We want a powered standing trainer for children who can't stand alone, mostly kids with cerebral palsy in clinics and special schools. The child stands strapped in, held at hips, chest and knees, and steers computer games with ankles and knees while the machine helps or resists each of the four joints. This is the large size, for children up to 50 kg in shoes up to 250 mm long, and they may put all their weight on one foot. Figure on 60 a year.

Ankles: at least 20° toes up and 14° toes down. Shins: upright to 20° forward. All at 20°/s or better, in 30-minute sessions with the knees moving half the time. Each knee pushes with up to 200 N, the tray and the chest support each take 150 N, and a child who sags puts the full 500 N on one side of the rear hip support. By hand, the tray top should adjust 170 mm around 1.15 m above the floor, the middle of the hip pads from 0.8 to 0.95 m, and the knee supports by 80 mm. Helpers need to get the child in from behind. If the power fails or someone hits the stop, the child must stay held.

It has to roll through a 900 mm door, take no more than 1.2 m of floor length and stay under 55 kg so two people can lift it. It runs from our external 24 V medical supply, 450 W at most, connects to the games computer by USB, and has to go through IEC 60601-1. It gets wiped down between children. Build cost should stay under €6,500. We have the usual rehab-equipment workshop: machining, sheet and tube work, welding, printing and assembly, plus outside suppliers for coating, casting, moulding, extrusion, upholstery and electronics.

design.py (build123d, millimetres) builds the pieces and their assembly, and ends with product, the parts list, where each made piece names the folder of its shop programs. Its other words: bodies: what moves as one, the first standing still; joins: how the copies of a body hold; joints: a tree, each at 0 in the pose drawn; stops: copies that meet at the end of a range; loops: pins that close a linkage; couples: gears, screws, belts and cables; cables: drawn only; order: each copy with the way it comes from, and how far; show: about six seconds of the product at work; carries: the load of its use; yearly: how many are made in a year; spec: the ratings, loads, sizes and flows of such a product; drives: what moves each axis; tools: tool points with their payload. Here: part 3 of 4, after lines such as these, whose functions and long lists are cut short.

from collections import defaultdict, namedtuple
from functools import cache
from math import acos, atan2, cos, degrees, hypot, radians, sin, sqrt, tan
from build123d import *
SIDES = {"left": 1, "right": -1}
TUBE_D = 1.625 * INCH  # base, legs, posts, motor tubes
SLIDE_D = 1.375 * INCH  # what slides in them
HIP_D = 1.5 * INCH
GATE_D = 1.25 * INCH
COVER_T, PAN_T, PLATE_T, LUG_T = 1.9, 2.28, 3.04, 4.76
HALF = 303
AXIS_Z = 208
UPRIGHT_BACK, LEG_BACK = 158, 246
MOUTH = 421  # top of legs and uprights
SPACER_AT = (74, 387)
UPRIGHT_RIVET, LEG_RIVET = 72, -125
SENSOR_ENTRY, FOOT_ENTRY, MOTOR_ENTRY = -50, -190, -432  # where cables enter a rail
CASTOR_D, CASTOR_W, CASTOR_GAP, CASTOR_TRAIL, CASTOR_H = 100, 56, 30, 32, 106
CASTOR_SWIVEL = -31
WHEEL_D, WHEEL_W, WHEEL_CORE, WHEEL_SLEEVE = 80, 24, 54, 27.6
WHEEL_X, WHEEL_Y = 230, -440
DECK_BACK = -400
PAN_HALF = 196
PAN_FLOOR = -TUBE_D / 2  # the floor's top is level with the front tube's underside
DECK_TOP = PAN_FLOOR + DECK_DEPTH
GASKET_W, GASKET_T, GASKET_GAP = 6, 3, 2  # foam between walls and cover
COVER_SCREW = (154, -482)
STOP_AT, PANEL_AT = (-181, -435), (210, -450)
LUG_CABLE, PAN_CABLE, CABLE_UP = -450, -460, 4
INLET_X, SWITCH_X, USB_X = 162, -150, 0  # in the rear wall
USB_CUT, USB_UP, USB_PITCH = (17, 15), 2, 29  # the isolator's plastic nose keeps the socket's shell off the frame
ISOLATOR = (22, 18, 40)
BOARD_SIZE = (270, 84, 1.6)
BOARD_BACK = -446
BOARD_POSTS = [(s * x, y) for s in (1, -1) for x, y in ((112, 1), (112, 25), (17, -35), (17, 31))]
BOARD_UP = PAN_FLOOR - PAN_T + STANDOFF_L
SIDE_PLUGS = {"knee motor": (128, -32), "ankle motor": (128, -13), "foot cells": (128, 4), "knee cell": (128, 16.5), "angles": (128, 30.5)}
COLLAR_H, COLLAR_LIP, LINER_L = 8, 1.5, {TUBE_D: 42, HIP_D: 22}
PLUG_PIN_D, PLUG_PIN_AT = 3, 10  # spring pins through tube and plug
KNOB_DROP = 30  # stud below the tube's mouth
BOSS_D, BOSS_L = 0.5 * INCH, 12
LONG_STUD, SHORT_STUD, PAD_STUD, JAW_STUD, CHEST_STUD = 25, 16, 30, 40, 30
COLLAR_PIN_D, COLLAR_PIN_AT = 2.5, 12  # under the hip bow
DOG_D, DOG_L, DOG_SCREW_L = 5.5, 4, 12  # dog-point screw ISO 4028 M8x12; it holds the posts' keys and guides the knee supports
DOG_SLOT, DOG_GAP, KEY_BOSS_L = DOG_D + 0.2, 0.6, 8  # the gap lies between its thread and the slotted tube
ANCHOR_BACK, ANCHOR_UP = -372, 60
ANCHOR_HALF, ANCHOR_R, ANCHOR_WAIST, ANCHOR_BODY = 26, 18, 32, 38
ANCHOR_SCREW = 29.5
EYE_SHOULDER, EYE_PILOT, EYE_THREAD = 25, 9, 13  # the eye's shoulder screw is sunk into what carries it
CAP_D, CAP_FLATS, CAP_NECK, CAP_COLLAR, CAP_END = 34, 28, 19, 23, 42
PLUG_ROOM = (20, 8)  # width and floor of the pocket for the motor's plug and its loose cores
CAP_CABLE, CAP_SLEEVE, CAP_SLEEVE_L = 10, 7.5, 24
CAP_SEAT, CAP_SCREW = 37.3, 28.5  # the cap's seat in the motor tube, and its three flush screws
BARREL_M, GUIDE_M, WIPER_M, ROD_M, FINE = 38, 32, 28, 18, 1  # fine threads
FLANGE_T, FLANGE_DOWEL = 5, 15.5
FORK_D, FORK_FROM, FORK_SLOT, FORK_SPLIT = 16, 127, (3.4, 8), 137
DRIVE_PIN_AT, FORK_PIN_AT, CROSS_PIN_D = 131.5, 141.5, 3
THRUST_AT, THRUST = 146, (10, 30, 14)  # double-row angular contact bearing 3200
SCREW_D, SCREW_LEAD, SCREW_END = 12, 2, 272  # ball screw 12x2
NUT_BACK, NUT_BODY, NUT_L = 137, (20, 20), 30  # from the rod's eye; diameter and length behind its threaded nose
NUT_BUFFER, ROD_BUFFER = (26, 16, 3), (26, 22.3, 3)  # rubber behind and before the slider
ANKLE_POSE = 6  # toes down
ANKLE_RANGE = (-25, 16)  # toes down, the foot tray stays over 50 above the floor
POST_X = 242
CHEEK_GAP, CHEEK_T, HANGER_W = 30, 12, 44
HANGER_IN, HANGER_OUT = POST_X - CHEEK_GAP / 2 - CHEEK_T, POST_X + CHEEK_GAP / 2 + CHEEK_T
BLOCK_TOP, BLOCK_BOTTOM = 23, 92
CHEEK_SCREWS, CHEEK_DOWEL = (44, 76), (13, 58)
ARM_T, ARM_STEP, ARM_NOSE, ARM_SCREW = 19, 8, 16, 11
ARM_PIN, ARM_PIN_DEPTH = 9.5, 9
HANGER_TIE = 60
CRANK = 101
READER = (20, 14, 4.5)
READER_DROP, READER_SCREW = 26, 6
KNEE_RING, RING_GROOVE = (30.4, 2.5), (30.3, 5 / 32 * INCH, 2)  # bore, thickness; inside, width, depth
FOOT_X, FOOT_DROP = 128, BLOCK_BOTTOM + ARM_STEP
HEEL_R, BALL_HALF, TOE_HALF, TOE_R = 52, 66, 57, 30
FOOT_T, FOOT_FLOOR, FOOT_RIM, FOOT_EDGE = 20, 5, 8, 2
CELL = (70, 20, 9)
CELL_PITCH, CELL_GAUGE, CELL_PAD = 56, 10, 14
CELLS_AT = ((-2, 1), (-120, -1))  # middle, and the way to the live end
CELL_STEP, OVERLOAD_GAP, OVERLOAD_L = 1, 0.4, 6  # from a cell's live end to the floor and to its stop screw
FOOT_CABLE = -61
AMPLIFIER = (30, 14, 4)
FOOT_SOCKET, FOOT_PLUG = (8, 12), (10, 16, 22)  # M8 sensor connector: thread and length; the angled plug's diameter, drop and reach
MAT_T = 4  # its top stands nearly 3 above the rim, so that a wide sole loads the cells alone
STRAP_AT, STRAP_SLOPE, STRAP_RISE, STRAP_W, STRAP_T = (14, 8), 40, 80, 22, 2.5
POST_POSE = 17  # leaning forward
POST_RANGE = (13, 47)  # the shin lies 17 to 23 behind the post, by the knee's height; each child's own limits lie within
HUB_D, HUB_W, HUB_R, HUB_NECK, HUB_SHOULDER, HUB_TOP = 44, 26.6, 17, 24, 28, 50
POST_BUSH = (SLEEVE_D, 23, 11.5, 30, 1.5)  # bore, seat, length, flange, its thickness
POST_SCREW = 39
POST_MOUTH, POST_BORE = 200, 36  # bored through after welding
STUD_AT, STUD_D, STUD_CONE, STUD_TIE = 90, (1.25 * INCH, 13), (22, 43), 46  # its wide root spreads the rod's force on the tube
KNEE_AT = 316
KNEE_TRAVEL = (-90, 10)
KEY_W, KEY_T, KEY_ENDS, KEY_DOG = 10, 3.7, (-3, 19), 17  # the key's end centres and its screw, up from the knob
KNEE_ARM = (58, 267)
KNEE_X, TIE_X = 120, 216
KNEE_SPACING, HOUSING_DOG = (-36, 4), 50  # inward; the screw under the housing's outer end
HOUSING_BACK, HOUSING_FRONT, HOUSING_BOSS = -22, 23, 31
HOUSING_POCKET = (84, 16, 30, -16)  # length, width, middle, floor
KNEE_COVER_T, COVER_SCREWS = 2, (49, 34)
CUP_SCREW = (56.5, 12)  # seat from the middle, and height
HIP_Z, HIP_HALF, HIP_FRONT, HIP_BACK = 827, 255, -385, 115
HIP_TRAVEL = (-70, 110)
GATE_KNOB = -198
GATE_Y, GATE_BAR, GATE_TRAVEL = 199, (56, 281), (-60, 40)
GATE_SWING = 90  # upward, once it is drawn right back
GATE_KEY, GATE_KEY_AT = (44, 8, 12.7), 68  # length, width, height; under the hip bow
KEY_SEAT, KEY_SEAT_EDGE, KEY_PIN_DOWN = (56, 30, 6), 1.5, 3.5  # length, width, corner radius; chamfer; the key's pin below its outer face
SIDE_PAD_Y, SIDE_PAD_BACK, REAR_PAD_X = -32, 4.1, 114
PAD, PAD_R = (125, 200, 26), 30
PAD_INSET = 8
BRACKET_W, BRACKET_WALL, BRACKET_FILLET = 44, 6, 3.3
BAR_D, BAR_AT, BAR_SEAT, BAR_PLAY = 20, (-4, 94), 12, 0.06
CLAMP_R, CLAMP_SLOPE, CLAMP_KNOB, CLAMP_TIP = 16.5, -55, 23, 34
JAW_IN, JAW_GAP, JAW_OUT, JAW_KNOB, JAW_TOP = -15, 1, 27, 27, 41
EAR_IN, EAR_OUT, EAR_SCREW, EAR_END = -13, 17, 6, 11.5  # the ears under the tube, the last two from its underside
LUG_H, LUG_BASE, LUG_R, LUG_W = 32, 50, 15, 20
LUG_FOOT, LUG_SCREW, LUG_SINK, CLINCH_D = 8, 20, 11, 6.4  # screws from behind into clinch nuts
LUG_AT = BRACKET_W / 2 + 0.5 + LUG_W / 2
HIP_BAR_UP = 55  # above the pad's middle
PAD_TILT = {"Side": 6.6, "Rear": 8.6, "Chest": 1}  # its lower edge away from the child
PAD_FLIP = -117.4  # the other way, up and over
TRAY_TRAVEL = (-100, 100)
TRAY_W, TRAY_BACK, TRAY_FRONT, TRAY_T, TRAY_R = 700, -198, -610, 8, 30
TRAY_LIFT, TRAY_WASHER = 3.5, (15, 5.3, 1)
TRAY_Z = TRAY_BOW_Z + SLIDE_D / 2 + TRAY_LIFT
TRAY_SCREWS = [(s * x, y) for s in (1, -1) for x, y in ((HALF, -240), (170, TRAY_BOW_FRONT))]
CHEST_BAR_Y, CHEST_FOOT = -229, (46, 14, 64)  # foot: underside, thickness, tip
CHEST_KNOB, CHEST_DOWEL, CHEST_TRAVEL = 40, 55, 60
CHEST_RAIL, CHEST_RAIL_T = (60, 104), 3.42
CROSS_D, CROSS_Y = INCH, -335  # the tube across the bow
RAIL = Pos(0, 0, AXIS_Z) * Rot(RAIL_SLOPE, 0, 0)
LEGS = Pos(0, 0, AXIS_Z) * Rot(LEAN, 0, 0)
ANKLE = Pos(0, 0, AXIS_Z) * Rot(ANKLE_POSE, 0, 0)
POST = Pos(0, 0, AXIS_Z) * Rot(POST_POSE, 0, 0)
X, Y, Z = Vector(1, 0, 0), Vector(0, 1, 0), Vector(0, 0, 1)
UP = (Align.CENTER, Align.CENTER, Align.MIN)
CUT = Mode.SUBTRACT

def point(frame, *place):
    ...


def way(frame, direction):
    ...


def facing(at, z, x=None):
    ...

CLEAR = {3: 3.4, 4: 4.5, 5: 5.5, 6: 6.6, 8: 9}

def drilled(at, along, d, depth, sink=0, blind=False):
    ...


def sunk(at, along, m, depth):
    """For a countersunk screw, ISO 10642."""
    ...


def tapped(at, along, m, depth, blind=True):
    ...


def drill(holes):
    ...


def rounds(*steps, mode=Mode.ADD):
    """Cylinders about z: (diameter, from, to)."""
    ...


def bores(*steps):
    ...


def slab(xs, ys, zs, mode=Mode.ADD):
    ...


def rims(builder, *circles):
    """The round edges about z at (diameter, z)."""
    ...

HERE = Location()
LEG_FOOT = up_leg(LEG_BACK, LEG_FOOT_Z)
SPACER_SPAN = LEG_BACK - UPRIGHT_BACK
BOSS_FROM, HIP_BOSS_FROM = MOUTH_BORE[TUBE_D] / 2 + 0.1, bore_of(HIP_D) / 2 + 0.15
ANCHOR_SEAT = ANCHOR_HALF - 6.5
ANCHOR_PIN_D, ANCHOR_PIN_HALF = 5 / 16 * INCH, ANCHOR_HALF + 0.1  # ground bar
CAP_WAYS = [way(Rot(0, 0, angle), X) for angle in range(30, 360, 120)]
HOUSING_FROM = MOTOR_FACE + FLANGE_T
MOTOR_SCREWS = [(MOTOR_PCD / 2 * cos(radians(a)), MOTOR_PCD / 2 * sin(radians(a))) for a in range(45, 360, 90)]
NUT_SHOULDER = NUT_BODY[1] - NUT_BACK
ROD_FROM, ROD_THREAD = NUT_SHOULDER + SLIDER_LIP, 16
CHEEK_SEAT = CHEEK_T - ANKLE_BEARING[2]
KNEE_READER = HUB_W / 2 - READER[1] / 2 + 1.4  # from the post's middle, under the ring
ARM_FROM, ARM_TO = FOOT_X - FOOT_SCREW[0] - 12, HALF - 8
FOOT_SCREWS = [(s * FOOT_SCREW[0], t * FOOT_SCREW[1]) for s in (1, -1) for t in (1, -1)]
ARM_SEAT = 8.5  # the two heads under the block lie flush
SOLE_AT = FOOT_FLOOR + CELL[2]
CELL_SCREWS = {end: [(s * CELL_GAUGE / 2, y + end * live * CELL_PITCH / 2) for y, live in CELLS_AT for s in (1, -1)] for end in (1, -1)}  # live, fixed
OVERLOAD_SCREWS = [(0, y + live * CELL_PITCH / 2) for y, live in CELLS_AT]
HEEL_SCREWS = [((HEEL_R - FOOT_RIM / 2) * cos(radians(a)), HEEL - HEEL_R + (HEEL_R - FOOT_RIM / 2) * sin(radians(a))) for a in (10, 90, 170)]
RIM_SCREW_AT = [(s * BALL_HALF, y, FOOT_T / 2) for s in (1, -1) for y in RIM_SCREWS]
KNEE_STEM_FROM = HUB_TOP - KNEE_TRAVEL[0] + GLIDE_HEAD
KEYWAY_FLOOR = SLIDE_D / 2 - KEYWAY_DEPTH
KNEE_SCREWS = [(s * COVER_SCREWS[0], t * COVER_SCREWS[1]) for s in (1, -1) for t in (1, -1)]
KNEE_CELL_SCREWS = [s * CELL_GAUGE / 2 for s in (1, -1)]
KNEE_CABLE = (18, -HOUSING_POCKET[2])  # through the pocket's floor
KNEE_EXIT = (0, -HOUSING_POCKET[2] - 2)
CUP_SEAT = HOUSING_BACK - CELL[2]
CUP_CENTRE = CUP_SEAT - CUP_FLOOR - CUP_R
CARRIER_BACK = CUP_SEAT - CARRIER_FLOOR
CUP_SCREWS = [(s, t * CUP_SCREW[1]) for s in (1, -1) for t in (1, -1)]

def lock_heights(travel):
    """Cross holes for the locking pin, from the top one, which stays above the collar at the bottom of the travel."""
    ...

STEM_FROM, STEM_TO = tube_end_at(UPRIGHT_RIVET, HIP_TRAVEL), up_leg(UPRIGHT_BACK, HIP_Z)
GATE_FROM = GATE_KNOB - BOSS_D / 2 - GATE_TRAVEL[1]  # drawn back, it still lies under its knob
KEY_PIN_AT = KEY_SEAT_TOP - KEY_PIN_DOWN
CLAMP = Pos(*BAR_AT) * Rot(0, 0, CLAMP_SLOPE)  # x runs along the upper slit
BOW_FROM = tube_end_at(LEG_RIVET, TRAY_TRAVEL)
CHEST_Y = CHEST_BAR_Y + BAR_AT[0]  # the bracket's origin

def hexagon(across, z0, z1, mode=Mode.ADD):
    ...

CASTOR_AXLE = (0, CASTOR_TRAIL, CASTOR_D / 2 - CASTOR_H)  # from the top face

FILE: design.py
@cache
def make_lead_nut():
    with BuildPart() as nut:
        rounds((NUT_BODY[0], -NUT_BACK, NUT_SHOULDER), (ROD_M, NUT_SHOULDER, NUT_L - NUT_BACK))
        bores((SCREW_D, -NUT_BACK, NUT_L - NUT_BACK))
    return nut.part


@cache
def make_post_bush():
    bore, seat, length, flange, thickness = POST_BUSH
    with BuildPart() as bush:
        rounds((flange, 0, thickness), (seat, thickness - length, 0))
        bores((bore, -length, thickness))
    return bush.part


CELL_HOLES = [tapped((s * CELL_GAUGE / 2, end * CELL_PITCH / 2, CELL[2] * (end > 0)), -end * Z, 4, CELL[2] - CELL_STEP, blind=False) for s in (1, -1) for end in (1, -1)]


@cache
def make_load_cell():
    """A single-point cell: it stands on its -y end and carries on its +y end."""
    length, width, height = CELL
    with BuildPart() as cell:
        for s, zs in ((-1, (0, CELL_STEP)), (1, (height - CELL_STEP, height))):
            slab((-width / 2, width / 2), (s * length / 2, s * (length / 2 - CELL_PAD)), zs)
        slab((-width / 2, width / 2), (-length / 2, length / 2), (CELL_STEP, height - CELL_STEP))
        drill(CELL_HOLES)
    return cell.part


@cache
def make_flat_module(size, screws=0):
    """Potted amplifiers and angle readers, and the key panel."""
    with BuildPart() as module:
        with BuildSketch():
            RectangleRounded(*size[:2], size[1] / 8)
        extrude(amount=size[2])
        if screws:
            drill([sunk((s * screws, 0, size[2]), -Z, 3, size[2]) for s in (1, -1)])
    return module.part


@cache
def make_foot_amplifier():
    """Lies on the foot tray's floor; its socket passes through it, and is plugged from below."""
    module = make_flat_module(AMPLIFIER)
    with BuildPart() as amplifier:
        add(module)
        rounds((FOOT_SOCKET[0], -FOOT_SOCKET[1], 0))
    return amplifier.part


PLUG_NUT = FOOT_FLOOR - FOOT_SOCKET[1]


@cache
def make_foot_plug():
    """Under the foot tray, whose underside is z = 0; its cable leaves along x."""
    d, drop, reach = FOOT_PLUG
    with BuildPart() as plug:
        rounds((d, -drop - d / 2, -1))
        with Locations(facing((0, 0, -drop), X)):
            rounds((d - 2, 0, reach))
        bores((FOOT_SOCKET[0], PLUG_NUT, 0))
    return plug.part


STRAP_ARCH = 36


def arch(grow):
    """The room under the strap, grown all round: in (across, along its rise)."""
    with BuildSketch() as room:
        with Locations((0, -STRAP_W / 2)):
            Rectangle(2 * (HEEL_R + grow), STRAP_RISE + grow + STRAP_W / 2, align=(Align.CENTER, Align.MIN))
        fillet(room.vertices().group_by(Axis.Y)[-1], STRAP_ARCH + grow)
    return room.sketch


@cache
def make_foot_strap():
    with BuildPart() as strap:
        extrude(arch(STRAP_T) - arch(0), STRAP_W / 2, both=True)
        with BuildSketch(Plane.YZ):
            Circle(7)
            Polygon((0, -7), (25, -STRAP_W / 2), (2 * STRAP_RISE, -STRAP_W / 2), (2 * STRAP_RISE, STRAP_W / 2), (25, STRAP_W / 2), (0, 7), align=None)
        extrude(amount=2 * HEEL_R, both=True, mode=Mode.INTERSECT)
        with BuildSketch():  # instep pad
            add(arch(0) - arch(-8))
            with Locations((0, STRAP_RISE)):
                Rectangle(4 * HEEL_R, 40, mode=Mode.INTERSECT)
        extrude(amount=STRAP_W, both=True)
        drill([drilled((s * (HEEL_R + STRAP_T), 0, 0), -s * X, CLEAR[5], STRAP_T) for s in (1, -1)])
    return strap.part


@cache
def make_strap_buckle():
    with BuildPart() as buckle:
        with BuildSketch(Plane.XZ) as side:
            Polygon((-16, 0), (16, 0), (24, 8), (22, 12), (-8, 14), (-16, 9), align=None)
            fillet(side.vertices().sort_by(Axis.Y)[2:], 2)
        extrude(amount=STRAP_W / 2 + 2, both=True)
        slab((-10, 10), (-7, 7), (9, 15), CUT)
    return buckle.part


@cache
def make_cable_tie():
    """Round the knee arm, with a bight for the cable at +x."""
    with BuildPart() as tie:
        with BuildSketch():
            Circle(SLIDE_D / 2 + 1)
            with Locations((SLIDE_D / 2 + 2.5, 0)):
                Circle(3.2)
                Circle(1.8, mode=CUT)
            Circle(SLIDE_D / 2, mode=CUT)
        extrude(amount=1.8, both=True)
    return tie.part


STUD_BIGHT = STUD_D[1] / 2 + 2.5


@cache
def make_stud_tie():
    """Round the post's stud, with a bight at -x that takes the knee's cable across it."""
    with BuildPart() as tie:
        rounds((STUD_D[1] + 2, -1.8, 1.8))
        with Locations(facing((-STUD_BIGHT, 0, 0), Y)):
            Cylinder(2.8, 3.6)
            Cylinder(1.8, STUD_D[1], mode=CUT)
        bores((STUD_D[1], -STUD_BIGHT, STUD_BIGHT))
    return tie.part


HANGER_BIGHT = HANGER_W / 2 + 2.5


@cache
def make_hanger_tie():
    """Round the hanger, with a bight for the foot's cable at -y."""
    with BuildPart() as tie:
        with BuildSketch():
            RectangleRounded(HANGER_OUT - HANGER_IN + 2, HANGER_W + 2, 1)
            with Locations((0, -HANGER_BIGHT)):
                Circle(3.2)
                Circle(1.8, mode=CUT)
            Rectangle(HANGER_OUT - HANGER_IN, HANGER_W, mode=CUT)
        extrude(amount=1.8, both=True)
    return tie.part


STOP_DISC = (44, 1)


@cache
def make_stop_body():
    with BuildPart() as body:
        rounds((20, 0, 5), (16, -10, 0))
        slab((-6.5, 6.5), (-4.5, 4.5), (-30, -10))  # two contacts
        bores((13, 0, 5))
    return body.part


@cache
def make_stop_head():
    with BuildPart() as head:
        rounds((30, 8, 21), (13, 0, 8))
        fillet(rims(head, (30, 21)), 5)
        fillet(rims(head, (30, 8)), 2)
    return head.part


INLET_M = 21


@cache
def make_inlet():
    """SP21 panel socket; the panel's back lies at z = 0."""
    with BuildPart() as socket:
        rounds((INLET_M, -7.5, 11.5), (26, -2.5, 0), (14, -12, -7.5))
        bores((17, 1, 11.5))
        with Locations((0, 0, 1)):
            with PolarLocations(4, 2):
                Cylinder(1.5, 8, align=UP)
    return socket.part


@cache
def make_inlet_nut():
    with BuildPart() as nut:
        hexagon(24, 0, 3)
        bores((INLET_M, 0, 3))
    return nut.part


@cache
def make_switch():
    with BuildPart() as switch:
        slab((-10.5, 10.5), (-7.5, 7.5), (0, 2))
        slab((-9.5, 9.5), (-6.4, 6.4), (-12.5, 0))
        for s in (1, -1):
            slab((s * 9.5, s * 10), (-3, 3), (-PAN_T - 1.5, -PAN_T))  # catches
            slab((s * 3.1, s * 3.9), (-2.4, 2.4), (-20, -12.5))  # tabs
        with BuildSketch(Plane.XZ):
            Polygon((-7.5, 2), (7.5, 2), (7.5, 5.5), (0, 3.2), (-7.5, 3), align=None)
        extrude(amount=5, both=True)
    return switch.part


ISOLATOR_HOLES = [tapped((s * USB_PITCH / 2, 0, 0), -Z, 3, 8, blind=False) for s in (1, -1)]


@cache
def make_isolator():
    """The panel's back lies at z = 0; the mouth is a USB type B socket's."""
    with BuildPart() as isolator:
        with BuildSketch():
            RectangleRounded(*ISOLATOR[:2], 2)
        extrude(amount=-ISOLATOR[2])
        with BuildSketch():
            SlotCenterToCenter(USB_PITCH, 10)
        extrude(amount=-ISOLATOR_HOLES[0].depth)
        with BuildSketch():
            RectangleRounded(*(side - 1 for side in USB_CUT), 1)
        extrude(amount=PAN_T)
        with BuildSketch(Plane.XY.offset(PAN_T)) as opening:
            Rectangle(8.45, 7.78)
            chamfer(opening.vertices().group_by(Axis.Y)[0], 1.4)
            Rectangle(5.6, 3.18, mode=CUT)
        extrude(amount=-9, mode=CUT)
        drill(ISOLATOR_HOLES)
    return isolator.part


# ---------------------------------------------------------------- Where each copy sits, what holds it, and how it goes in
PLACES, BODIES, PLACE_OF = defaultdict(list), defaultdict(list), {}
JOINS, JOINTS, STOPS, LOOPS, COUPLES, DRIVES, TOOLS, CABLES = [], [], [], [], [], [], [], []


def fit(piece, body, place):
    PLACES[piece].append(place)
    copy = f"{piece}-{len(PLACES[piece])}"
    BODIES[body].append(copy)
    PLACE_OF[copy] = place
    return copy


def join(how, base, *copies):
    JOINS.extend([copy, base, how] for copy in copies)


def put(copies, travel=0, side=Z):
    """A step of assembly; side is in the first copy's own axes."""
    copies = [copies] if isinstance(copies, str) else list(copies)
    return {"put": copies, "from": list(way(PLACE_OF[copies[0]], side)), "travel": travel} if travel else {"put": copies}


def lifted(copy, *moves):
    """A step with several moves, from the place outward."""
    return {"put": [copy], "path": [list(move) for move in moves]}


def group(name, steps, side, travel):
    return [{"group": name, "steps": steps}, {"put": ["@" + name], "from": list(side), "travel": travel}]


def screws(piece, body, places, travel=30):
    return [put(fit(piece, body, place), travel) for place in places]


def joint(name, kind, on, moves, at, axis, **more):
    JOINTS.append({"name": name, "type": kind, "on": on, "moves": moves, "at": list(at), "axis": list(axis), **more})


def stop(name, at, *between):
    STOPS.append({"joint": name, "at": at, "between": list(between)})


def mouth(frame, at, knob_side):
    """At an outer tube's top: z up the tube, x toward its knob."""
    return frame * facing(at, Z, knob_side)


def across(top, out):
    return top * facing((out, 0, -KNOB_DROP), X, Z)


def weld_boss(tube, body, place, piece="Knob boss"):
    boss = fit(piece, body, place)
    join("weld", tube, boss)
    return boss, put(boss, 20)


def saddle_on(boss, body, top, piece="Knob saddle"):
    cover = fit(piece, body, across(top, 0))
    join("glue", boss, cover)
    return put(cover, 30)


def dog_screw(body, axis, tube):
    """Its point enters a slotted tube; axis lies on the tube's centre line, z toward the screw. It is set with thread locker."""
    return fit("Dog screw", body, axis * Pos(0, 0, tube / 2 + DOG_GAP + DOG_SCREW_L - DOG_L))


def grommet(piece, host, body, place):
    ring = fit(piece, body, place)
    join("snap", host, ring)
    return put(ring, 8)


def pressed(piece, host, body, place):
    copy = fit(piece, body, place)
    join("press", host, copy)
    return copy


def pin_plug(piece, tube, plug, body, at=PLUG_PIN_AT):
    """A spring pin across the tube and its plug."""
    pin = fit(piece, body, PLACE_OF[plug] * facing((-PLUG_PINS[piece] / 2, 0, at), X))
    join("press", pin, tube, plug)
    return put(pin, 40)


PLUG_PINS = {"Plug pin": 35, "Gate pin": 30}
MAIN = fit("Main tube", "frame", HERE)
PAN = fit("Deck pan", "frame", RAIL)
LEG_TOPS = {side: mouth(LEGS, (s * HALF, LEG_BACK, MOUTH), Y) for side, s in SIDES.items()}
UPRIGHT_TOPS = {side: mouth(LEGS, (s * HALF, UPRIGHT_BACK, MOUTH), -Y) for side, s in SIDES.items()}
LEG, SOCKET, RIVET = {}, {}, {}


def base():
    """The MIG-welded base, then all that goes on it after coating."""
    standoffs = [pressed("Board standoff", PAN, "frame", RAIL * Pos(x, BOARD_BACK + y, PAN_FLOOR - PAN_T)) for x, y in BOARD_POSTS]
    boxing, welding, fitting = [put(PAN), put(standoffs, 12, -Z)], [], []
    join("weld", MAIN, PAN)
    for side, s in SIDES.items():
        leg = LEG[side] = fit("Rear leg", "frame", LEGS * Pos(s * HALF, LEG_BACK, 0))
        spacers = [fit("Spacer", "frame", LEGS * facing((s * HALF, UPRIGHT_BACK + SPACER_SPAN / 2, up), Y, X)) for up in SPACER_AT]
        foot = Pos(s * HALF, point(LEGS, 0, LEG_BACK, LEG_FOOT).Y, CASTOR_H)
        plug = fit("Castor plug", "frame", foot)
        socket = SOCKET[side] = fit("Pivot socket", "frame", RAIL * facing((s * HANGER_OUT, 0, 0), s * X))
        lug = fit("Wheel lug", "frame", RAIL * facing((s * WHEEL_X - LUG_T / 2, 0, 0), X, Y))
        join("weld", MAIN, *spacers, socket, lug)
        join("weld", leg, *spacers, plug)
        join("weld", PAN, lug)
        welding += [put(spacers, 20), put(leg, 20, Y), put(plug, 10, -Z), put(socket, 60, -Z)]
        boxing.append(put(lug, 20, -X))
        for name, tube, top, rivet_at in (("leg", leg, LEG_TOPS[side], (LEG_BACK, LEG_RIVET)), ("upright", MAIN, UPRIGHT_TOPS[side], (UPRIGHT_BACK, UPRIGHT_RIVET))):
            boss, step = weld_boss(tube, "frame", across(top, BOSS_FROM))
            rivet = RIVET[name, side] = fit("Stop rivet", "frame", LEGS * facing((s * HALF, rivet_at[0] - TUBE_D / 2, rivet_at[1]), -Y))
            join("crimp", tube, rivet)  # a blind rivet, set by its mandrel
            welding.append(step)
            fitting += [saddle_on(boss, "frame", top), put(rivet, 10)]
        entries = (("Knee grommet", SENSOR_ENTRY, -s * X), ("Small grommet", FOOT_ENTRY, -Z), ("Motor grommet", MOTOR_ENTRY, Z), ("Motor grommet", MOTOR_ENTRY, -Z), ("Large grommet", MOTOR_ENTRY, -s * X))
        fitting += [grommet(piece, MAIN, "frame", RAIL * facing(Vector(s * HALF, back, 0) + out * TUBE_D / 2, out)) for piece, back, out in entries]
        fitting.append(grommet("Pan grommet", PAN, "frame", RAIL * facing((s * PAN_HALF, PAN_CABLE, CABLE_UP), s * X)))
        fitting.append(grommet("Lug grommet", lug, "frame", RAIL * facing((s * (WHEEL_X + LUG_T / 2), LUG_CABLE, CABLE_UP), s * X)))
        fitting += castor(side, foot * Rot(0, 0, CASTOR_SWIVEL)) + front_wheels(side, s)
    return [put(MAIN), {"group": "deck box", "steps": boxing}, lifted("@deck box", way(RAIL, Y) * 22, way(RAIL, Z) * 120), *welding, *fitting]


def castor(side, top):
    fork, wheels, axle = f"{side} castor", f"{side} castor wheels", top * facing(CASTOR_AXLE, X)
    parts = [fit("Castor stem", "frame", top), fit("Castor body", fork, top), fit("Castor pedal", fork, top), fit("Castor wheels", wheels, axle)]
    parts += [fit("Castor tyre", wheels, axle * Pos(0, 0, t * (CASTOR_W + CASTOR_GAP) / 4)) for t in (1, -1)]
    joint(f"{side} castor swivel", "hinge", "frame", fork, top.position, Z)
    joint(f"{side} castor wheel", "hinge", fork, wheels, axle.position, way(axle, Z))
    return [put(parts, 20, -Z)]

def front_wheels(side, s):
    steps, centre = [], Vector(s * WHEEL_X, WHEEL_Y, WHEEL_D / 2)
    for name, out in (("outer", s * X), ("inner", -s * X)):
        body, seat = f"{side} {name} wheel", facing(centre + out * LUG_T / 2, out)
        middle = seat * Pos(0, 0, WHEEL_SLEEVE - 0.8 - WHEEL_W / 2)
        parts = [fit("Wheel sleeve", "frame", seat), fit("Wheel core", body, middle), fit("Wheel tyre", body, middle)]
        joint(body, "hinge", "frame", body, middle.position, X)
        steps.append({"put": parts, "from": list(way(RAIL, -Z)), "travel": 60})
    reach = LUG_T / 2 + WHEEL_SLEEVE
    return steps + [put(fit("Axle bolt", "frame", facing(centre + s * X * reach, s * X)), 80), put(fit("Axle nut", "frame", facing(centre - s * X * reach, -s * X)), 20)]


def deck():
    floor, lid = RAIL * Pos(0, 0, PAN_FLOOR), RAIL * Pos(0, 0, DECK_TOP)
    top = lid * Pos(0, 0, COVER_T)
    switch = fit("Power switch", "frame", RAIL * facing((SWITCH_X, DECK_BACK, 2), Y, X))
    inlet = RAIL * facing((INLET_X, DECK_BACK - PAN_T, 2), Y)
    join("snap", PAN, switch)
    steps = [put(switch, 25), lifted(fit("Supply socket", "frame", inlet), way(RAIL, -Y) * 15, way(RAIL, Z) * 60)]
    steps.append(put(fit("Supply socket nut", "frame", inlet * Pos(0, 0, PAN_T)), 12))
    steps.append(lifted(fit("Controller board", "frame", BOARD), way(RAIL, -Y) * 6, way(RAIL, Z) * 50))
    steps += screws("Board screw", "frame", [BOARD * Pos(x, y, BOARD_SIZE[2]) for x, y in BOARD_POSTS])
    usb = RAIL * facing((USB_X, DECK_BACK - PAN_T, USB_UP), Y, X)
    steps.append(lifted(fit("USB isolator", "frame", usb), way(RAIL, -Y) * 6, way(RAIL, Z) * 50))
    steps += screws("Isolator screw", "frame", [usb * Pos(hole.at.X, 0, PAN_T) for hole in ISOLATOR_HOLES], 12)
    posts = [Pos(s * COVER_SCREW[0], COVER_SCREW[1]) for s in (1, -1)]
    steps += screws("Cover post", "frame", [floor * at for at in posts], 45)
    steps += screws("Cover screw", "frame", [floor * at * facing((0, 0, -PAN_T), -Z) for at in posts], 12)
    cover, keys = fit("Deck cover", "frame", lid), fit("Key panel", "frame", top * Pos(*PANEL_AT))
    disc, button = fit("Stop disc", "frame", top * Pos(*STOP_AT)), top * Pos(*STOP_AT, STOP_DISC[1])
    gasket = fit("Deck gasket", "frame", lid * Pos(0, 0, -GASKET_T))
    join("glue", cover, keys, gasket)
    lidding = [put(cover), put(gasket, 5, -Z), put(keys, 5), put(disc, 5), put([fit("Stop button body", "frame", button), fit("Stop button head", "frame", button)], 35)]
    lidding.append(put(fit("Stop button nut", "frame", lid * Pos(*STOP_AT, -4)), 35, -Z))
    return steps + group("deck cover", lidding, way(RAIL, Z), 40) + screws("Cover screw", "frame", [top * at for at in posts], 12)


BOARD = RAIL * Pos(0, BOARD_BACK, BOARD_UP)
MOTOR_WATTS, MOTOR_RPM, GEAR_RATIO = 60, 7200, 6  # at the motor's shaft
RATED_AMPS, PEAK_AMPS = 3.3, {"ankle": 3.5, "knee": 4.2}  # the bridges chop at the peak, whatever the controller asks
GEAR_EFFICIENCY, SCREW_EFFICIENCY = 0.85, 0.8  # the ball screw's with its bearing and the wiper
ROD_SPEED = MOTOR_RPM / 60 / GEAR_RATIO * SCREW_LEAD
ROD_FORCE = MOTOR_WATTS * GEAR_EFFICIENCY * SCREW_EFFICIENCY / ROD_SPEED * 1000
BARRELS = {}


def least_lever(pin, crank, angles):
    """The rod's distance from the axis, at the worse end of the range; a crank that hangs down is negative."""
    axis = Vector(pin.X, 0, AXIS_Z)
    eyes = [point(Pos(axis) * Rot(angle, 0, 0), 0, 0, crank) for angle in angles]
    return min((eye - axis).cross((eye - pin).normalized()).length for eye in eyes)


def actuator(name, level, eye, moved, crank, angles):
    """level: 1 above the rail, -1 below it. The barrel's fine threads are run up to their shoulders with medium thread locker.

    The plug goes into the motor first; the cap then slides along the cable into the tube, and the sleeve is bonded.
    """
    pin = point(RAIL, eye.X, ANCHOR_BACK, level * ANCHOR_UP)
    at = BARRELS[name] = facing(pin, eye - pin, -level * X)
    out = at * Pos(0, 0, (eye - pin).length)
    barrel, rod, spindle, axis = f"{name} barrel", f"{name} rod", f"{name} screw", way(at, Z)
    screw, nut, fork = fit("Lead screw", spindle, at), fit("Lead nut", rod, out), fit("Drive fork", spindle, at)
    inner, outer = fit("Thrust inner ring", spindle, at * Pos(0, 0, THRUST_AT)), fit("Thrust outer ring", barrel, at * Pos(0, 0, THRUST_AT))
    fork_pin = fit("Cross pin", spindle, at * facing((0, -FORK_D / 2, FORK_PIN_AT), Y))
    drive_pin = fit("Cross pin", spindle, at * facing((-FORK_D / 2, 0, DRIVE_PIN_AT), X))
    motor, shaft, flange = fit("Gear motor", barrel, at), fit("Motor shaft", spindle, at), fit("Motor flange", barrel, at)
    unit = [motor, shaft, fit("Motor brake", barrel, at), fit("Motor encoder", barrel, at)]
    plug, slider = fit("Motor plug", barrel, at), fit("Nut slider", rod, out)
    housing, cap, head = fit("Bearing housing", barrel, at), fit("Rear cap", barrel, at), fit("Rod eye", rod, out)
    dowels = [fit("Flange dowel", barrel, at * Pos(t * FLANGE_DOWEL, 0, HOUSING_FROM - FLANGE_T)) for t in (1, -1)]
    bushes = [fit("Eye bush", barrel, at * facing((t * (CAP_FLATS / 2 - 12), 0, 0), t * X)) for t in (1, -1)]
    bushes.append(fit("Eye bush", rod, out * facing((-6, 0, 0), X)))
    join("press", screw, inner, fork_pin)
    join("press", fork, fork_pin)
    join("press", shaft, drive_pin)
    tube, sleeve = fit("Rod", rod, out), fit("Cable sleeve", barrel, at * Pos(0, CAP_CABLE, PLUG_ROOM[1]))
    join("glue", tube, nut, head)  # bonded threads: they carry the nut's torque both ways
    end = fit("Knee nut stop" if level > 0 else "Ankle nut stop", barrel, at)
    buffers = fit("Nut buffer", rod, out * Pos(0, 0, -NUT_BACK - NUT_BUFFER[2])), fit("Rod buffer", rod, out * Pos(0, 0, ROD_FROM))
    join("glue", nut, buffers[0])
    join("glue", tube, buffers[1])
    join("press", unit[-1], plug)
    join("glue", cap, sleeve)
    join("press", housing, *dowels)
    join("press", cap, *bushes[:2])
    join("press", head, bushes[2])
    screwing = [put([screw, nut]), put(buffers[0], 110, -Z), put(slider, 60), put(end, 60, -Z), put([inner, outer], 30, -Z)]
    screwing += [put(fork, 15, -Z), put(fork_pin, 20), put(tube, 130), put(buffers[1], 110)]
    gearing = [put(unit), put(flange, 20), *screws("Motor screw", barrel, [at * Pos(x, y, HOUSING_FROM) for x, y in MOTOR_SCREWS], 15), put(drive_pin, 20)]
    steps = [put(housing), put(dowels, 10, -Z), *group(spindle, screwing, axis, 60), put(fit("Guide tube", barrel, at), 210), put(fit("Rod guide", barrel, at), 100)]
    steps += [put(head, 20), *group(f"{name} motor", gearing, -axis, 15), put(fit("Motor tube", barrel, at), 150, -Z)]
    steps += [put(fit("Motor cushion", barrel, at * Pos(0, 0, CAP_END - 0.25)), 30, -Z), put(plug, 10, -Z)]
    steps += group(f"{name} cap", [put(cap), put(sleeve, 55)], -axis, 30)
    steps += screws("Cap screw", barrel, [at * facing(Z * CAP_SCREW + side * TUBE_D / 2, side) for side in CAP_WAYS], 10)
    steps += [put(bush, 20) for bush in bushes]
    joint(f"{name} swing", "hinge", "frame", barrel, pin, X)
    joint(f"{name} stroke", "slide", barrel, rod, eye, axis)
    joint(f"{name} spindle", "hinge", barrel, spindle, pin, axis)
    LOOPS.append({"between": [rod, moved], "at": list(eye), "axis": list(X)})
    COUPLES.append({"follows": f"{name} spindle", "drive": f"{name} stroke", "ratio": -360 / SCREW_LEAD, "between": [screw, nut], "unit": True})
    torque, amps = ROD_FORCE * least_lever(pin, level * crank, angles) / 1000, PEAK_AMPS[name.split()[-1]]
    DRIVES.append({"joint": name, "by": [motor, shaft], "rated": int(torque), "peak": int(torque * amps / RATED_AMPS), "speed": int(degrees(ROD_SPEED / crank)), "brake": True})
    return steps


def knee_post(side, s, body):
    """The lower post on its hub; returns the hub's and the tube's steps."""
    at = POST * Pos(s * POST_X, 0, 0)
    top, outward = mouth(at, (0, 0, POST_MOUTH), Y), at * facing((0, 0, STUD_AT), s * X, Y)
    hub, tube = fit("Post hub", body, at * Rot(0, 0, 90 - 90 * s)), fit("Post tube", body, at)
    stud, tie = fit("Post stud", body, outward), fit("Stud tie", body, outward * Pos(0, 0, STUD_TIE))
    bushes = [fit("Post bush", body, at * facing((t * HUB_W / 2, 0, 0), t * X)) for t in (1, -1)]
    ring = fit("Knee magnet ring", body, at * facing((s * (HUB_W / 2 - RING_GROOVE[2]), 0, 0), s * X))
    boss, step = weld_boss(tube, body, across(top, BOSS_FROM))
    _, key_step = weld_boss(tube, body, across(top, BOSS_FROM) * Pos(KEY_DOG, 0, 0), "Key boss")
    join("weld", tube, stud)
    join("tie", stud, tie)
    join("press", hub, *bushes)
    join("glue", hub, ring, tube)
    hubbing = [put(hub), *(put(bush, 15) for bush in bushes), put(ring, 5), put(fit("Pivot sleeve", "frame", POST * facing((s * POST_X, 0, 0), s * X)), 40)]
    welding = [put(tube), put(stud, 10), step, key_step, saddle_on(boss, body, top, "Post saddle"), {"put": [tie], "in_place": "tied"}]
    tubing = group(f"{side} post tube", welding, way(at, Z), 30)
    tubing += screws("Post screw", body, [at * facing((0, t * TUBE_D / 2, POST_SCREW), t * Y) for t in (1, -1)], 15)
    return hubbing, tubing, hub, tube, top


def foot(side, s, body):
    at = FOOT_FRAMES[side]
    tray, cup = fit("Foot tray", body, at), fit("Heel cup", body, at * Pos(0, 0, FOOT_T))
    sole, mat = fit("Sole plate", body, at * Pos(0, 0, SOLE_AT)), fit("Sole mat", body, at * Pos(0, 0, SOLE_AT + LUG_T))
    amplifier, plug = fit("Foot amplifier", body, at * Pos(0, FOOT_CABLE, FOOT_FLOOR)), fit("Foot plug", body, at * Pos(0, FOOT_CABLE, 0) * Rot(0, 0, 90 - 90 * s))
    inserts = [fit("Heel insert", body, at * facing((x, y, FOOT_T), -Z)) for x, y in HEEL_SCREWS]
    cells = [fit("Load cell", body, at * Pos(0, y, FOOT_FLOOR) * Rot(0, 0, 90 - 90 * live)) for y, live in CELLS_AT]
    band = at * Pos(0, *STRAP_AT) * Rot(180 - STRAP_SLOPE, 0, 0)
    strap = [fit("Foot strap", body, band), fit("Strap buckle", body, band * facing((-s * 14, STRAP_RISE + STRAP_T, 0), Y, -s * X))]
    join("glue", sole, mat)
    join("glue", tray, amplifier)
    join("press", cup, *inserts)
    steps = [put(tray), put(amplifier, 35), put(plug, 10, -Z), put(cells, 25)]
    steps += screws("Cell screw", body, [at * facing((x, y, 0), -Z) for x, y in CELL_SCREWS[-1]], 12)
    tip = FOOT_FLOOR + CELL_STEP - OVERLOAD_GAP  # set with a feeler gauge and thread locker
    steps += screws("Overload screw", body, [at * facing((x, y, tip), -Z) * Pos(0, 0, OVERLOAD_L) for x, y in OVERLOAD_SCREWS], 10)
    steps += [put(sole, 20), *screws("Sole screw", body, [at * Pos(x, y, SOLE_AT + LUG_T) for x, y in CELL_SCREWS[1]], 15), put(mat, 10)]
    steps += group(f"{side} heel cup", [put(cup), put(inserts, 8)], way(at, Z), 10)
    steps += screws("Heel screw", body, [at * facing((x, y, 0), -Z) for x, y in HEEL_SCREWS])
    steps += [put(strap, 40, Y), *screws("Strap screw", body, [band * facing((t * (HEEL_R + STRAP_T), 0, 0), t * X) for t in (1, -1)], 12)]
    steps += screws("Toe strap screw", body, [at * facing(p, X if p[0] > 0 else -X) for p in RIM_SCREW_AT], 10)
    TOOLS.append({"on": mat, "at": list(point(at, 0, -100, SOLE_AT + LUG_T + MAT_T)), "payload_kg": USER_KG})
    return steps


USER_KG = 50
FOOT_FRAMES = {side: ANKLE * Pos(s * FOOT_X, 0, -FOOT_DROP) for side, s in SIDES.items()}


def leg_drive(side, s):
    """One side: hanger, foot, knee post and their two actuators. Pivot bolt, eye screws and pin screws get medium thread locker."""
    body, post = f"{side} foot", f"{side} post"
    hang = lambda x, out: ANKLE * facing((s * x, 0, 0), out * s * X, -Z)
    middle, arm_at = hang(POST_X, 1), ANKLE * Pos(0, 0, -BLOCK_BOTTOM) * Rot(0, 0, 90 - 90 * s)
    joint(f"{side} ankle", "hinge", "frame", body, (s * POST_X, 0, AXIS_Z), X, range=[a - ANKLE_POSE for a in ANKLE_RANGE])
    joint(f"{side} knee", "hinge", "frame", post, (s * POST_X, 0, AXIS_Z), X, range=[a - POST_POSE for a in POST_RANGE])
    hubbing, tubing, hub, tube, top = knee_post(side, s, post)

    def reader(place):
        return [put(fit("Angle reader", body, place), 10), *screws("Reader screw", body, [place * Pos(t * READER_SCREW, 0, READER[2]) for t in (1, -1)], 12)]

    def cheek_on(piece, out):
        at = hang(POST_X + out * CHEEK_GAP / 2, out)
        plate, seat = fit(piece, body, at), at * Pos(0, 0, CHEEK_SEAT)
        rings = [fit("Ankle inner ring", "frame", seat), fit("Ankle outer ring", body, seat)]
        if out > 0:
            join("press", plate, rings[1])
        return group(f"{side} {piece.lower()}", [put(plate), put(rings, 12)], way(at, Z), 10) + screws("Cheek screw", body, [at * Pos(drop, 0, CHEEK_T) for drop in CHEEK_SCREWS])

    block = fit("Hanger block", body, middle)
    dowels = [fit("Cheek dowel", body, middle * Pos(CHEEK_DOWEL[1], t * CHEEK_DOWEL[0], -20)) for t in (1, -1)]
    pins = [fit("Arm pin", body, middle * facing((BLOCK_BOTTOM - ARM_PIN_DEPTH, 0, t * ARM_PIN), X)) for t in (1, -1)]
    arm, tie = fit("Foot arm", body, arm_at), fit("Hanger tie", body, ANKLE * Pos(s * POST_X, 0, -HANGER_TIE))
    join("press", block, *dowels, *pins)
    join("press", arm, *pins)
    join("tie", block, tie)
    hanger = [put(block), put(dowels, 40), put(pins, 15), *reader(middle * facing((BLOCK_TOP, 0, KNEE_READER), -X, Y)), *cheek_on("Inner cheek", -1)]
    hanger += [*group(f"{side} hub", hubbing, s * X, 10), *cheek_on("Outer cheek", 1), *reader(hang(HANGER_OUT, 1) * facing((READER_DROP, 0, 0), Z, Y))]
    hanger += [put(arm, 15, -Z), *screws("Arm screw", body, [arm_at * facing((POST_X, t * ARM_SCREW, ARM_SEAT - ARM_T), -Z) for t in (1, -1)])]
    hanger += group(body, foot(side, s, body), way(ANKLE, Z), 20) + screws("Foot screw", body, [arm_at * facing((FOOT_X + x, y, -ARM_T), -Z) for x, y in FOOT_SCREWS], 25)
    ring = fit("Ankle magnet ring", "frame", PLACE_OF[SOCKET[side]] * Pos(0, 0, 1.5))
    join("glue", SOCKET[side], ring)
    steps = [put(ring, 8, -Z), *group(f"{side} hanger", hanger + tubing, -s * X, 30), put(fit("Pivot bolt", "frame", hang(HANGER_IN, -1)), 90), {"put": [tie], "in_place": "tied"}]

    inside, outside = (RAIL * facing((s * HALF, ANCHOR_BACK, 0), out * s * X, Z) for out in (-1, 1))
    inner, outer = fit("Inner anchor", "frame", inside), fit("Outer anchor", "frame", outside)
    dowel = fit("Anchor dowel", "frame", inside * Pos(0, 0, ANCHOR_HALF - 8))
    join("press", inner, dowel)
    join("clamp", MAIN, inner, outer)
    steps += [*group(f"{side} anchor", [put(inner), put(dowel, 10)], -s * X, 25), put(outer, 25)]
    steps += [lifted(fit("Anchor screw", "frame", inside * Pos(t * ANCHOR_SCREW, 0, ANCHOR_SEAT)), -s * X * 60, Z * 200) for t in (1, -1)]
    for name, level, frame, moved, crank, angles in ((f"{side} ankle", -1, ANKLE, body, CRANK, ANKLE_RANGE), (f"{side} knee", 1, POST, post, STUD_AT, POST_RANGE)):
        eye = point(frame, s * HALF, 0, level * crank)
        steps += group(f"{name} actuator", actuator(name, level, eye, moved, crank, angles), way(RAIL, level * Z), 45)
        at = outside * Pos(level * ANCHOR_UP, 0, 0)
        steps += [put(fit("Anchor pin", "frame", at), 60), *screws("Pin screw", "frame", [at * facing((0, 0, t * ANCHOR_PIN_HALF), t * Z) for t in (1, -1)], 10)]
        steps.append(put(fit("Eye screw", moved, facing(eye - s * X * (HALF - ARM_TO + EYE_PILOT), s * X)), 40))
    return steps + knee_support(side, s, post, hub, tube, top)


KNEE_FRAMES = {side: POST * facing((s * KNEE_X, 0, KNEE_AT), -Y, X) for side, s in SIDES.items()}
TIE_BIGHT = Vector(0, -0.8, -0.6)


def knee_support(side, s, post, hub, tube, top):
    slider, body, at = f"{side} knee stem", f"{side} knee cup", KNEE_FRAMES[side]
    line, bar = POST * Pos(s * POST_X, 0, 0) * Rot(0, 0, 90), POST * facing((0, 0, KNEE_AT), s * X, Z)
    stem, arm = fit("Knee stem", slider, line), fit("Knee arm", slider, bar)
    ring, key = pressed("Knee collar", tube, post, top), fit("Knee key", post, across(top, KEYWAY_FLOOR))
    plug = fit("Knee glide", slider, line * Pos(0, 0, KNEE_STEM_FROM) * Rot(0, 0, 90))
    end, cap = fit("Arm stop", slider, bar * facing((0, 0, KNEE_ARM[0]), -Z, X)), pressed("Arm cap", arm, slider, bar * Pos(0, 0, KNEE_ARM[1]))
    tie = fit("Cable tie", slider, POST * facing((s * TIE_X, 0, KNEE_AT), -s * X, TIE_BIGHT))
    keeper = dog_screw(post, across(top, 0) * Pos(KEY_DOG, 0, 0), 2 * (KEYWAY_FLOOR + KEY_T))
    knob = fit("Height knob", post, across(top, KEYWAY_FLOOR + KEY_T + LONG_STUD))
    join("weld", stem, arm)
    join("tie", arm, tie)
    sliding = [put(stem), put(arm, 20, X), put(cap, 15), put(ring, 80, -Z), put(plug, 25, -Z)]
    sliding += [pin_plug("Plug pin", stem, plug, slider) | {"aside": {ring: list(way(POST, Z) * 20)}}, put(key, 10), {"put": [tie], "in_place": "tied"}]
    joint(f"{side} knee height", "slide", post, slider, top.position, way(POST, Z), range=list(KNEE_TRAVEL), holds_by=[key, stem])
    stop(f"{side} knee height", KNEE_TRAVEL[0], plug, hub)
    stop(f"{side} knee height", KNEE_TRAVEL[1], stem, key)

    housing, cover = fit("Knee housing", body, at), fit("Knee cover", body, at * Pos(0, 0, HOUSING_FRONT))
    carrier, cup, liner = fit("Cup carrier", body, at), fit("Knee cup", body, at), fit("Knee liner", body, at * Pos(0, 0, CUP_CENTRE))
    amplifier = fit("Bridge amplifier", body, at * Pos(KNEE_CABLE[0] / 2, KNEE_CABLE[1], HOUSING_POCKET[3]))
    join("glue", housing, amplifier)
    join("glue", cup, liner)
    cupping = [put(housing), put(fit("Load cell", body, at * facing((0, 0, HOUSING_BACK), -Z, X)), 10)]
    cupping += screws("Knee cell screw", body, [at * Pos(x, CELL_PITCH / 2, HOUSING_POCKET[3]) for x in KNEE_CELL_SCREWS], 55)
    cupping += [put(carrier, 15, -Z), *screws("Sole screw", body, [at * facing((x, -CELL_PITCH / 2, CARRIER_BACK), -Z) for x in KNEE_CELL_SCREWS], 15)]
    cupping += [put(cup, 20, -Z), *screws("Cup screw", body, [at * facing((t * CUP_SCREW[0], y, CUP_SEAT), t * X) for t, y in CUP_SCREWS], 15)]
    cupping += [put(liner, 45, -Z), put(amplifier, 45), put(cover, 15), grommet("Small grommet", cover, body, at * Pos(*KNEE_EXIT, HOUSING_FRONT + KNEE_COVER_T))]
    cupping += screws("Cell screw", body, [at * Pos(x, y, HOUSING_FRONT + KNEE_COVER_T) for x, y in KNEE_SCREWS], 12)
    aside = {"aside": {copy: list(s * X * 30) for copy in BODIES[body]}}
    dog, clamp = dog_screw(body, at * facing((s * HOUSING_DOG, 0, 0), -Y), SLIDE_D), fit("Knee knob", body, at * Pos(0, 0, SLIDE_D / 2 + SHORT_STUD))
    joint(f"{side} knee spacing", "slide", slider, body, at.position, -s * X, range=list(KNEE_SPACING), holds_by=[clamp, arm])
    stop(f"{side} knee spacing", KNEE_SPACING[0], dog, arm)
    stop(f"{side} knee spacing", KNEE_SPACING[1], housing, end)
    sliding += [*group(body, cupping, -s * X, 125), put(end, 25), pin_plug("Plug pin", arm, end, slider, -PLUG_PIN_AT) | aside, put(dog, 35), put(clamp, 20)]
    return [*group(slider, sliding, way(POST, Z), 75), put(keeper, 25), put(knob, 30)]


def pad(on, kind, bracket, behind):
    """A pad that tilts with its bar in the bracket's upper clamp; returns the steps of the hinge and of the pad, and its plate."""
    at, body = PLACE_OF[bracket], f"{on} cushion"
    axis = at * Pos(*BAR_AT)
    back = axis * (facing((-LUG_H, 0, 0), -X, Y) if kind == "Chest" else facing((-LUG_H, -HIP_BAR_UP, 0), -X, Z))
    bar, plate, cushion = fit("Pad bar", body, axis), fit("Pad plate", body, back), fit("Pad cushion", body, back * Pos(0, 0, PLATE_T))
    lugs = [fit("Pad lug", body, axis * facing((0, 0, t * (LUG_AT - LUG_W / 2)), t * Z, X)) for t in (1, -1)]
    join("glue", bar, *lugs)
    join("glue", plate, cushion)
    joint(f"{on} tilt", "hinge", on, body, axis.position, way(axis, Z), range=[PAD_FLIP, PAD_TILT[kind]], holds_by=[bracket, bar])
    knob = fit("Pad knob", on, at * CLAMP * facing((CLAMP_KNOB, CLAMP_R, 0), Y))
    stop(f"{on} tilt", PAD_FLIP, plate, knob)
    stop(f"{on} tilt", PAD_TILT[kind], plate, behind)
    hinging = [put(bracket), put(bar, 65), *(put(lug, 15) for lug in lugs), put(knob, 40)]
    spots = [(u * LUG_SCREW, t * LUG_AT) for u in (1, -1) for t in (1, -1)]
    nuts = [pressed("Pad nut", plate, body, axis * facing((-LUG_H - PLATE_T, *spot), -X)) for spot in spots]
    padding = group(body, [put(plate), put(nuts, 5), put(cushion, 10)], way(back, Z), 10)
    return hinging, padding + screws("Pad screw", body, [axis * facing((LUG_FOOT - LUG_H, *spot), X) for spot in spots], 20), plate


def hip_pad(name, kind, on, tube, d, at, travel, **more):
    bracket, jaw = fit(f"{kind} bracket", name, at), fit(f"{kind} jaw", name, at)
    hinging, padding, plate = pad(name, kind, bracket, jaw)
    steps = [{"group": name, "steps": hinging}, lifted("@" + name, way(at, X) * 22, Z * 120), put(jaw, 40, -X)]
    steps += screws("Ear screw", name, [at * facing((EAR_OUT, -d / 2 - EAR_SCREW, 0), X)])  # with thread locker
    steps += [put(fit("Jaw knob", name, at * facing((JAW_OUT, JAW_KNOB, 0), X, Y)), 45), *padding]
    # Slackened, the ring also turns on its tube
    joint(name, "slide", on, name, at.position, more.pop("axis"), range=list(travel), holds_by=[jaw, tube], **more)
    return steps, bracket, plate


def telescope(body, inner, line, start, travel, tube, top, rivet, name):
    """Collar, stop ring and glide on a sliding tube; returns their steps and the knob."""
    ring = pressed("Collar", tube, "frame", top)
    plug, band_at = fit("Glide", body, line * Pos(0, 0, start)), MOUTH - LINER_L[TUBE_D] - travel[1]
    band = fit("Stop ring", body, line * Pos(0, 0, band_at))
    join("glue", inner, band)
    stop(name, travel[0], plug, rivet)
    stop(name, travel[1], band, ring)
    steps = [put(ring, MOUTH - start + 20, -Z), put(band, band_at - start + 10, -Z), put(plug, 25, -Z), pin_plug("Plug pin", inner, plug, body)]
    return steps, fit("Height knob", "frame", across(top, SLIDE_D / 2 + LONG_STUD))


def locking_pin(body, inner, back, s, travel):
    """Drawn in the top hole, which leaves the whole travel free; in use it goes into the hole just above the collar."""
    pin = fit("Locking pin", body, LEGS * facing((s * (HALF + SLIDE_D / 2), back, lock_heights(travel)[0]), s * X))
    join("snap", inner, pin)
    return put(pin, 60)


def hip_frame():
    bow = fit("Hip bow", "hip", Pos(0, 0, HIP_Z))
    welding, fitting, later, knobs, stems = [put(bow)], [], [], [], []
    for side, s in SIDES.items():
        line = LEGS * Pos(s * HALF, UPRIGHT_BACK, 0)
        stem = fit(f"{side.title()} hip stem", "hip", line)
        under = facing((s * HIP_HALF, GATE_KEY_AT, HIP_Z), -Z, Y)
        boss, step = weld_boss(bow, "hip", facing((s * (HIP_HALF + HIP_BOSS_FROM), GATE_KNOB, HIP_Z), s * X))
        seat, key_step = weld_boss(bow, "hip", under, "Key seat")
        join("weld", bow, stem)
        welding += [put(stem, 20, s * X - Z), step, key_step]
        steps, knob = telescope("hip", stem, line, STEM_FROM, HIP_TRAVEL, MAIN, UPRIGHT_TOPS[side], RIVET["upright", side], "hip height")
        fitting += steps
        knobs.append(knob)
        stems.append(stem)

        gate, along, cross = f"{side} gate", facing((s * HIP_HALF, 0, HIP_Z), Y, Z), facing((0, GATE_Y, HIP_Z), s * X, Z)
        tube, bar = fit("Gate tube" if s > 0 else "Right gate tube", gate, along), fit("Gate bar", gate, cross)
        ring = pressed("Gate collar", bow, "hip", along * Pos(0, 0, HIP_BACK))
        plug = fit("Gate glide", gate, along * Pos(0, 0, GATE_FROM))
        keeper = pressed("Collar pin", bow, "hip", facing((s * HIP_HALF, HIP_BACK - COLLAR_PIN_AT, HIP_Z - HIP_D / 2), -Z))
        caps = [pressed("Gate cap", bar, gate, cross * facing((0, 0, z), out)) for z, out in zip(GATE_BAR, (-Z, Z))]
        clamp = fit("Gate knob", "hip", facing((s * (HIP_HALF + GATE_D / 2 + SHORT_STUD), GATE_KNOB, HIP_Z), s * X, -Z))
        join("weld", tube, bar)
        gating = [put(tube), {"put": [bar], "from": list(Y), "travel": 20}, *(put(cap, 15) for cap in caps), put(ring, HIP_BACK - GATE_FROM + 20, -Z), put(plug, 25, -Z)]
        gating.append(pin_plug("Gate pin", tube, plug, gate))
        key, pin = fit("Gate key", "hip", under), fit("Gate pin", "hip", under * facing((0, s * KEY_SEAT[1] / 2, KEY_PIN_AT), -s * Y))
        join("press", pin, seat, key)
        swing = sorted((0, s * GATE_SWING))  # drawn back and swung up, it lets the child in from behind
        ranges = {"slide": list(GATE_TRAVEL), "turn": swing}
        joint(gate, "turn-slide", "hip", gate, along.position, Y, range=ranges, after={f"{gate}.slide": GATE_TRAVEL[1]}, holds_by=[clamp, tube])
        stop(f"{gate}.slide", GATE_TRAVEL[0], bar, ring)
        stop(f"{gate}.slide", GATE_TRAVEL[1], tube, key)
        for angle in swing:
            stop(f"{gate}.turn", angle, tube, key)
        later += [*group(gate, gating, Y, HIP_BACK - GATE_FROM + 20), put(keeper, 8), put(key, 20), put(pin, 35, -Z), put(clamp, 20)]

        forward = GATE_KNOB + BOSS_D / 2 + BRACKET_W / 2 - SIDE_PAD_Y
        steps, bracket, _ = hip_pad(f"{side} side pad", "Side", "hip", bow, HIP_D, facing((s * HIP_HALF, SIDE_PAD_Y, HIP_Z), -s * Y, s * X), (forward, SIDE_PAD_BACK), axis=Y)
        stop(f"{side} side pad", forward, bracket, boss)
        stop(f"{side} side pad", SIDE_PAD_BACK, bracket, stem)
        outward = REAR_PAD_X + PAD[0] / 2 - PAD_INSET + GATE_D / 2 - HIP_HALF
        rear, _, plate = hip_pad(f"{side} rear pad", "Rear", gate, bar, GATE_D, facing((s * REAR_PAD_X, GATE_Y, HIP_Z), X, Y), (outward, 30), axis=-s * X, comes_out=True)
        stop(f"{side} rear pad", outward, plate, tube)
        later += steps + rear
    joint("hip height", "slide", "frame", "hip", UPRIGHT_TOPS["left"].position, way(LEGS, Z), range=list(HIP_TRAVEL), holds_by=[knobs[0], stems[0]])
    locks = [locking_pin("hip", stem, UPRIGHT_BACK, s, HIP_TRAVEL) for stem, s in zip(stems, SIDES.values())]
    return [*group("hip frame", welding + fitting, way(LEGS, Z), MOUTH - STEM_FROM + 20), *(put(knob, 30) for knob in knobs), *locks, *later]


def tray_frame():
    bow, top = fit("Tray bow", "tray", HERE), fit("Tray", "tray", Pos(0, 0, TRAY_Z))
    nuts = [fit("Tray nut", "tray", Pos(x, y, TRAY_Z - TRAY_LIFT)) for x, y in TRAY_SCREWS]
    join("crimp", bow, *nuts)
    under = TRAY_Z - CHEST_RAIL_T - LUG_T
    cross, plate = fit("Cross tube", "tray", facing((0, CROSS_Y, under - CROSS_D / 2), X, -Z)), fit("Chest plate", "tray", Pos(0, 0, under))
    join("weld", cross, bow, plate)
    swung_in = {"turn": {"at": list(PLACE_OF[cross].position), "axis": list(Z), "angle": 20}}
    steps, knobs = [put(bow), put(cross, 40, -X) | swung_in, put(plate, 20)], []
    for side, s in SIDES.items():
        grip = pressed("Grip", bow, "tray", Pos(s * HALF, 0, 0))  # foam, stretched over the tube
        fitting, knob = telescope("tray", bow, LEGS * Pos(s * HALF, LEG_BACK, 0), BOW_FROM, TRAY_TRAVEL, LEG[side], LEG_TOPS[side], RIVET["leg", side], "tray height")
        steps += [{"put": [grip], "along": bow}, *fitting]
        knobs.append(knob)
    rail = fit("Chest rail", "tray", Pos(0, 0, TRAY_Z - CHEST_RAIL_T))
    join("glue", plate, rail)
    steps += [put(nuts, 15), put([fit("Tray spacer", "tray", PLACE_OF[nut]) for nut in nuts], 10), put(rail, 10), put(top, 10)]
    steps.append(put([fit("Tray washer", "tray", Pos(x, y, TRAY_Z + TRAY_T)) for x, y in TRAY_SCREWS], 5))
    steps += screws("Tray screw", "tray", [Pos(x, y, TRAY_Z + TRAY_T + TRAY_WASHER[2]) for x, y in TRAY_SCREWS])
    at = facing((0, CHEST_Y, TRAY_Z + TRAY_T - CHEST_FOOT[0]), -X, -Y)
    bracket = fit("Chest bracket", "chest", at)
    dowel = pressed("Chest dowel", bracket, "chest", at * facing((CHEST_DOWEL, CHEST_FOOT[0] + 9, 0), -Y))
    clamp = fit("Chest knob", "chest", facing((0, CHEST_Y - CHEST_KNOB, under), -Z))
    hinging, padding, _ = pad("chest", "Chest", bracket, top)
    steps += [*group("chest pad", [*hinging, *padding, put(dowel, 12)], Z, 30), put(clamp, 35)]
    joint("tray height", "slide", "frame", "tray", LEG_TOPS["left"].position, way(LEGS, Z), range=list(TRAY_TRAVEL), holds_by=[knobs[0], bow])
    joint("chest pad", "slide", "tray", "chest", at.position, Y, range=[0, CHEST_TRAVEL], holds_by=[clamp, plate])
    stop("chest pad", 0, dowel, rail)
    stop("chest pad", CHEST_TRAVEL, clamp, rail)
    locks = [locking_pin("tray", bow, LEG_BACK, s, TRAY_TRAVEL) for s in SIDES.values()]
    return [*group("tray", steps, way(LEGS, Z), MOUTH - BOW_FROM + 20), *(put(knob, 30) for knob in knobs), *locks]


ORDER = [*base(), *leg_drive("left", 1), *leg_drive("right", -1), *deck(), *hip_frame(), *tray_frame()]


# ---------------------------------------------------------------- Cables
def via(body, frame, at, direction):
    return [body, list(point(frame, *at)), list(way(frame, direction).normalized())]


def cable(d, *through):
    CABLES.append({"d": d, "finish": "black rubber", "through": list(through)})


PLUG_UP = BOARD_UP + BOARD_SIZE[2] + 3.5
BUNDLE = {"knee motor": (0, 3.3), "ankle motor": (0, -3.3), "foot cells": (-4.8, 0), "knee cell": (4.8, 1.6), "angles": (4.8, -1.6)}  # in the large grommets: back, up


def to_board(s, name):
    """Out of the rail, through wheel lug and pan, to its socket."""
    (back, up), (x, y) = BUNDLE[name], SIDE_PLUGS[name]
    walls = [(HALF - 19, MOTOR_ENTRY, 0), (HALF - 24, MOTOR_ENTRY, 0), *((WHEEL_X + t * 4, LUG_CABLE, CABLE_UP) for t in (1, -1)), *((PAN_HALF + t * 3, PAN_CABLE, CABLE_UP) for t in (1, -1))]
    places = [*((s * a, b + back, h + up) for a, b, h in walls), (s * x, BOARD_BACK + y, PLUG_UP)]
    return [via("frame", RAIL, at, -s * X) for at in places]


def down_rail(s, name, begin):
    """Inside the rail, each sensor cable on a track of its own."""
    track, up = BUNDLE[name]
    return [via("frame", RAIL, (s * (HALF - 5 - track), back, up), -Y) for back in (begin, MOTOR_ENTRY + 14)] + to_board(s, name)
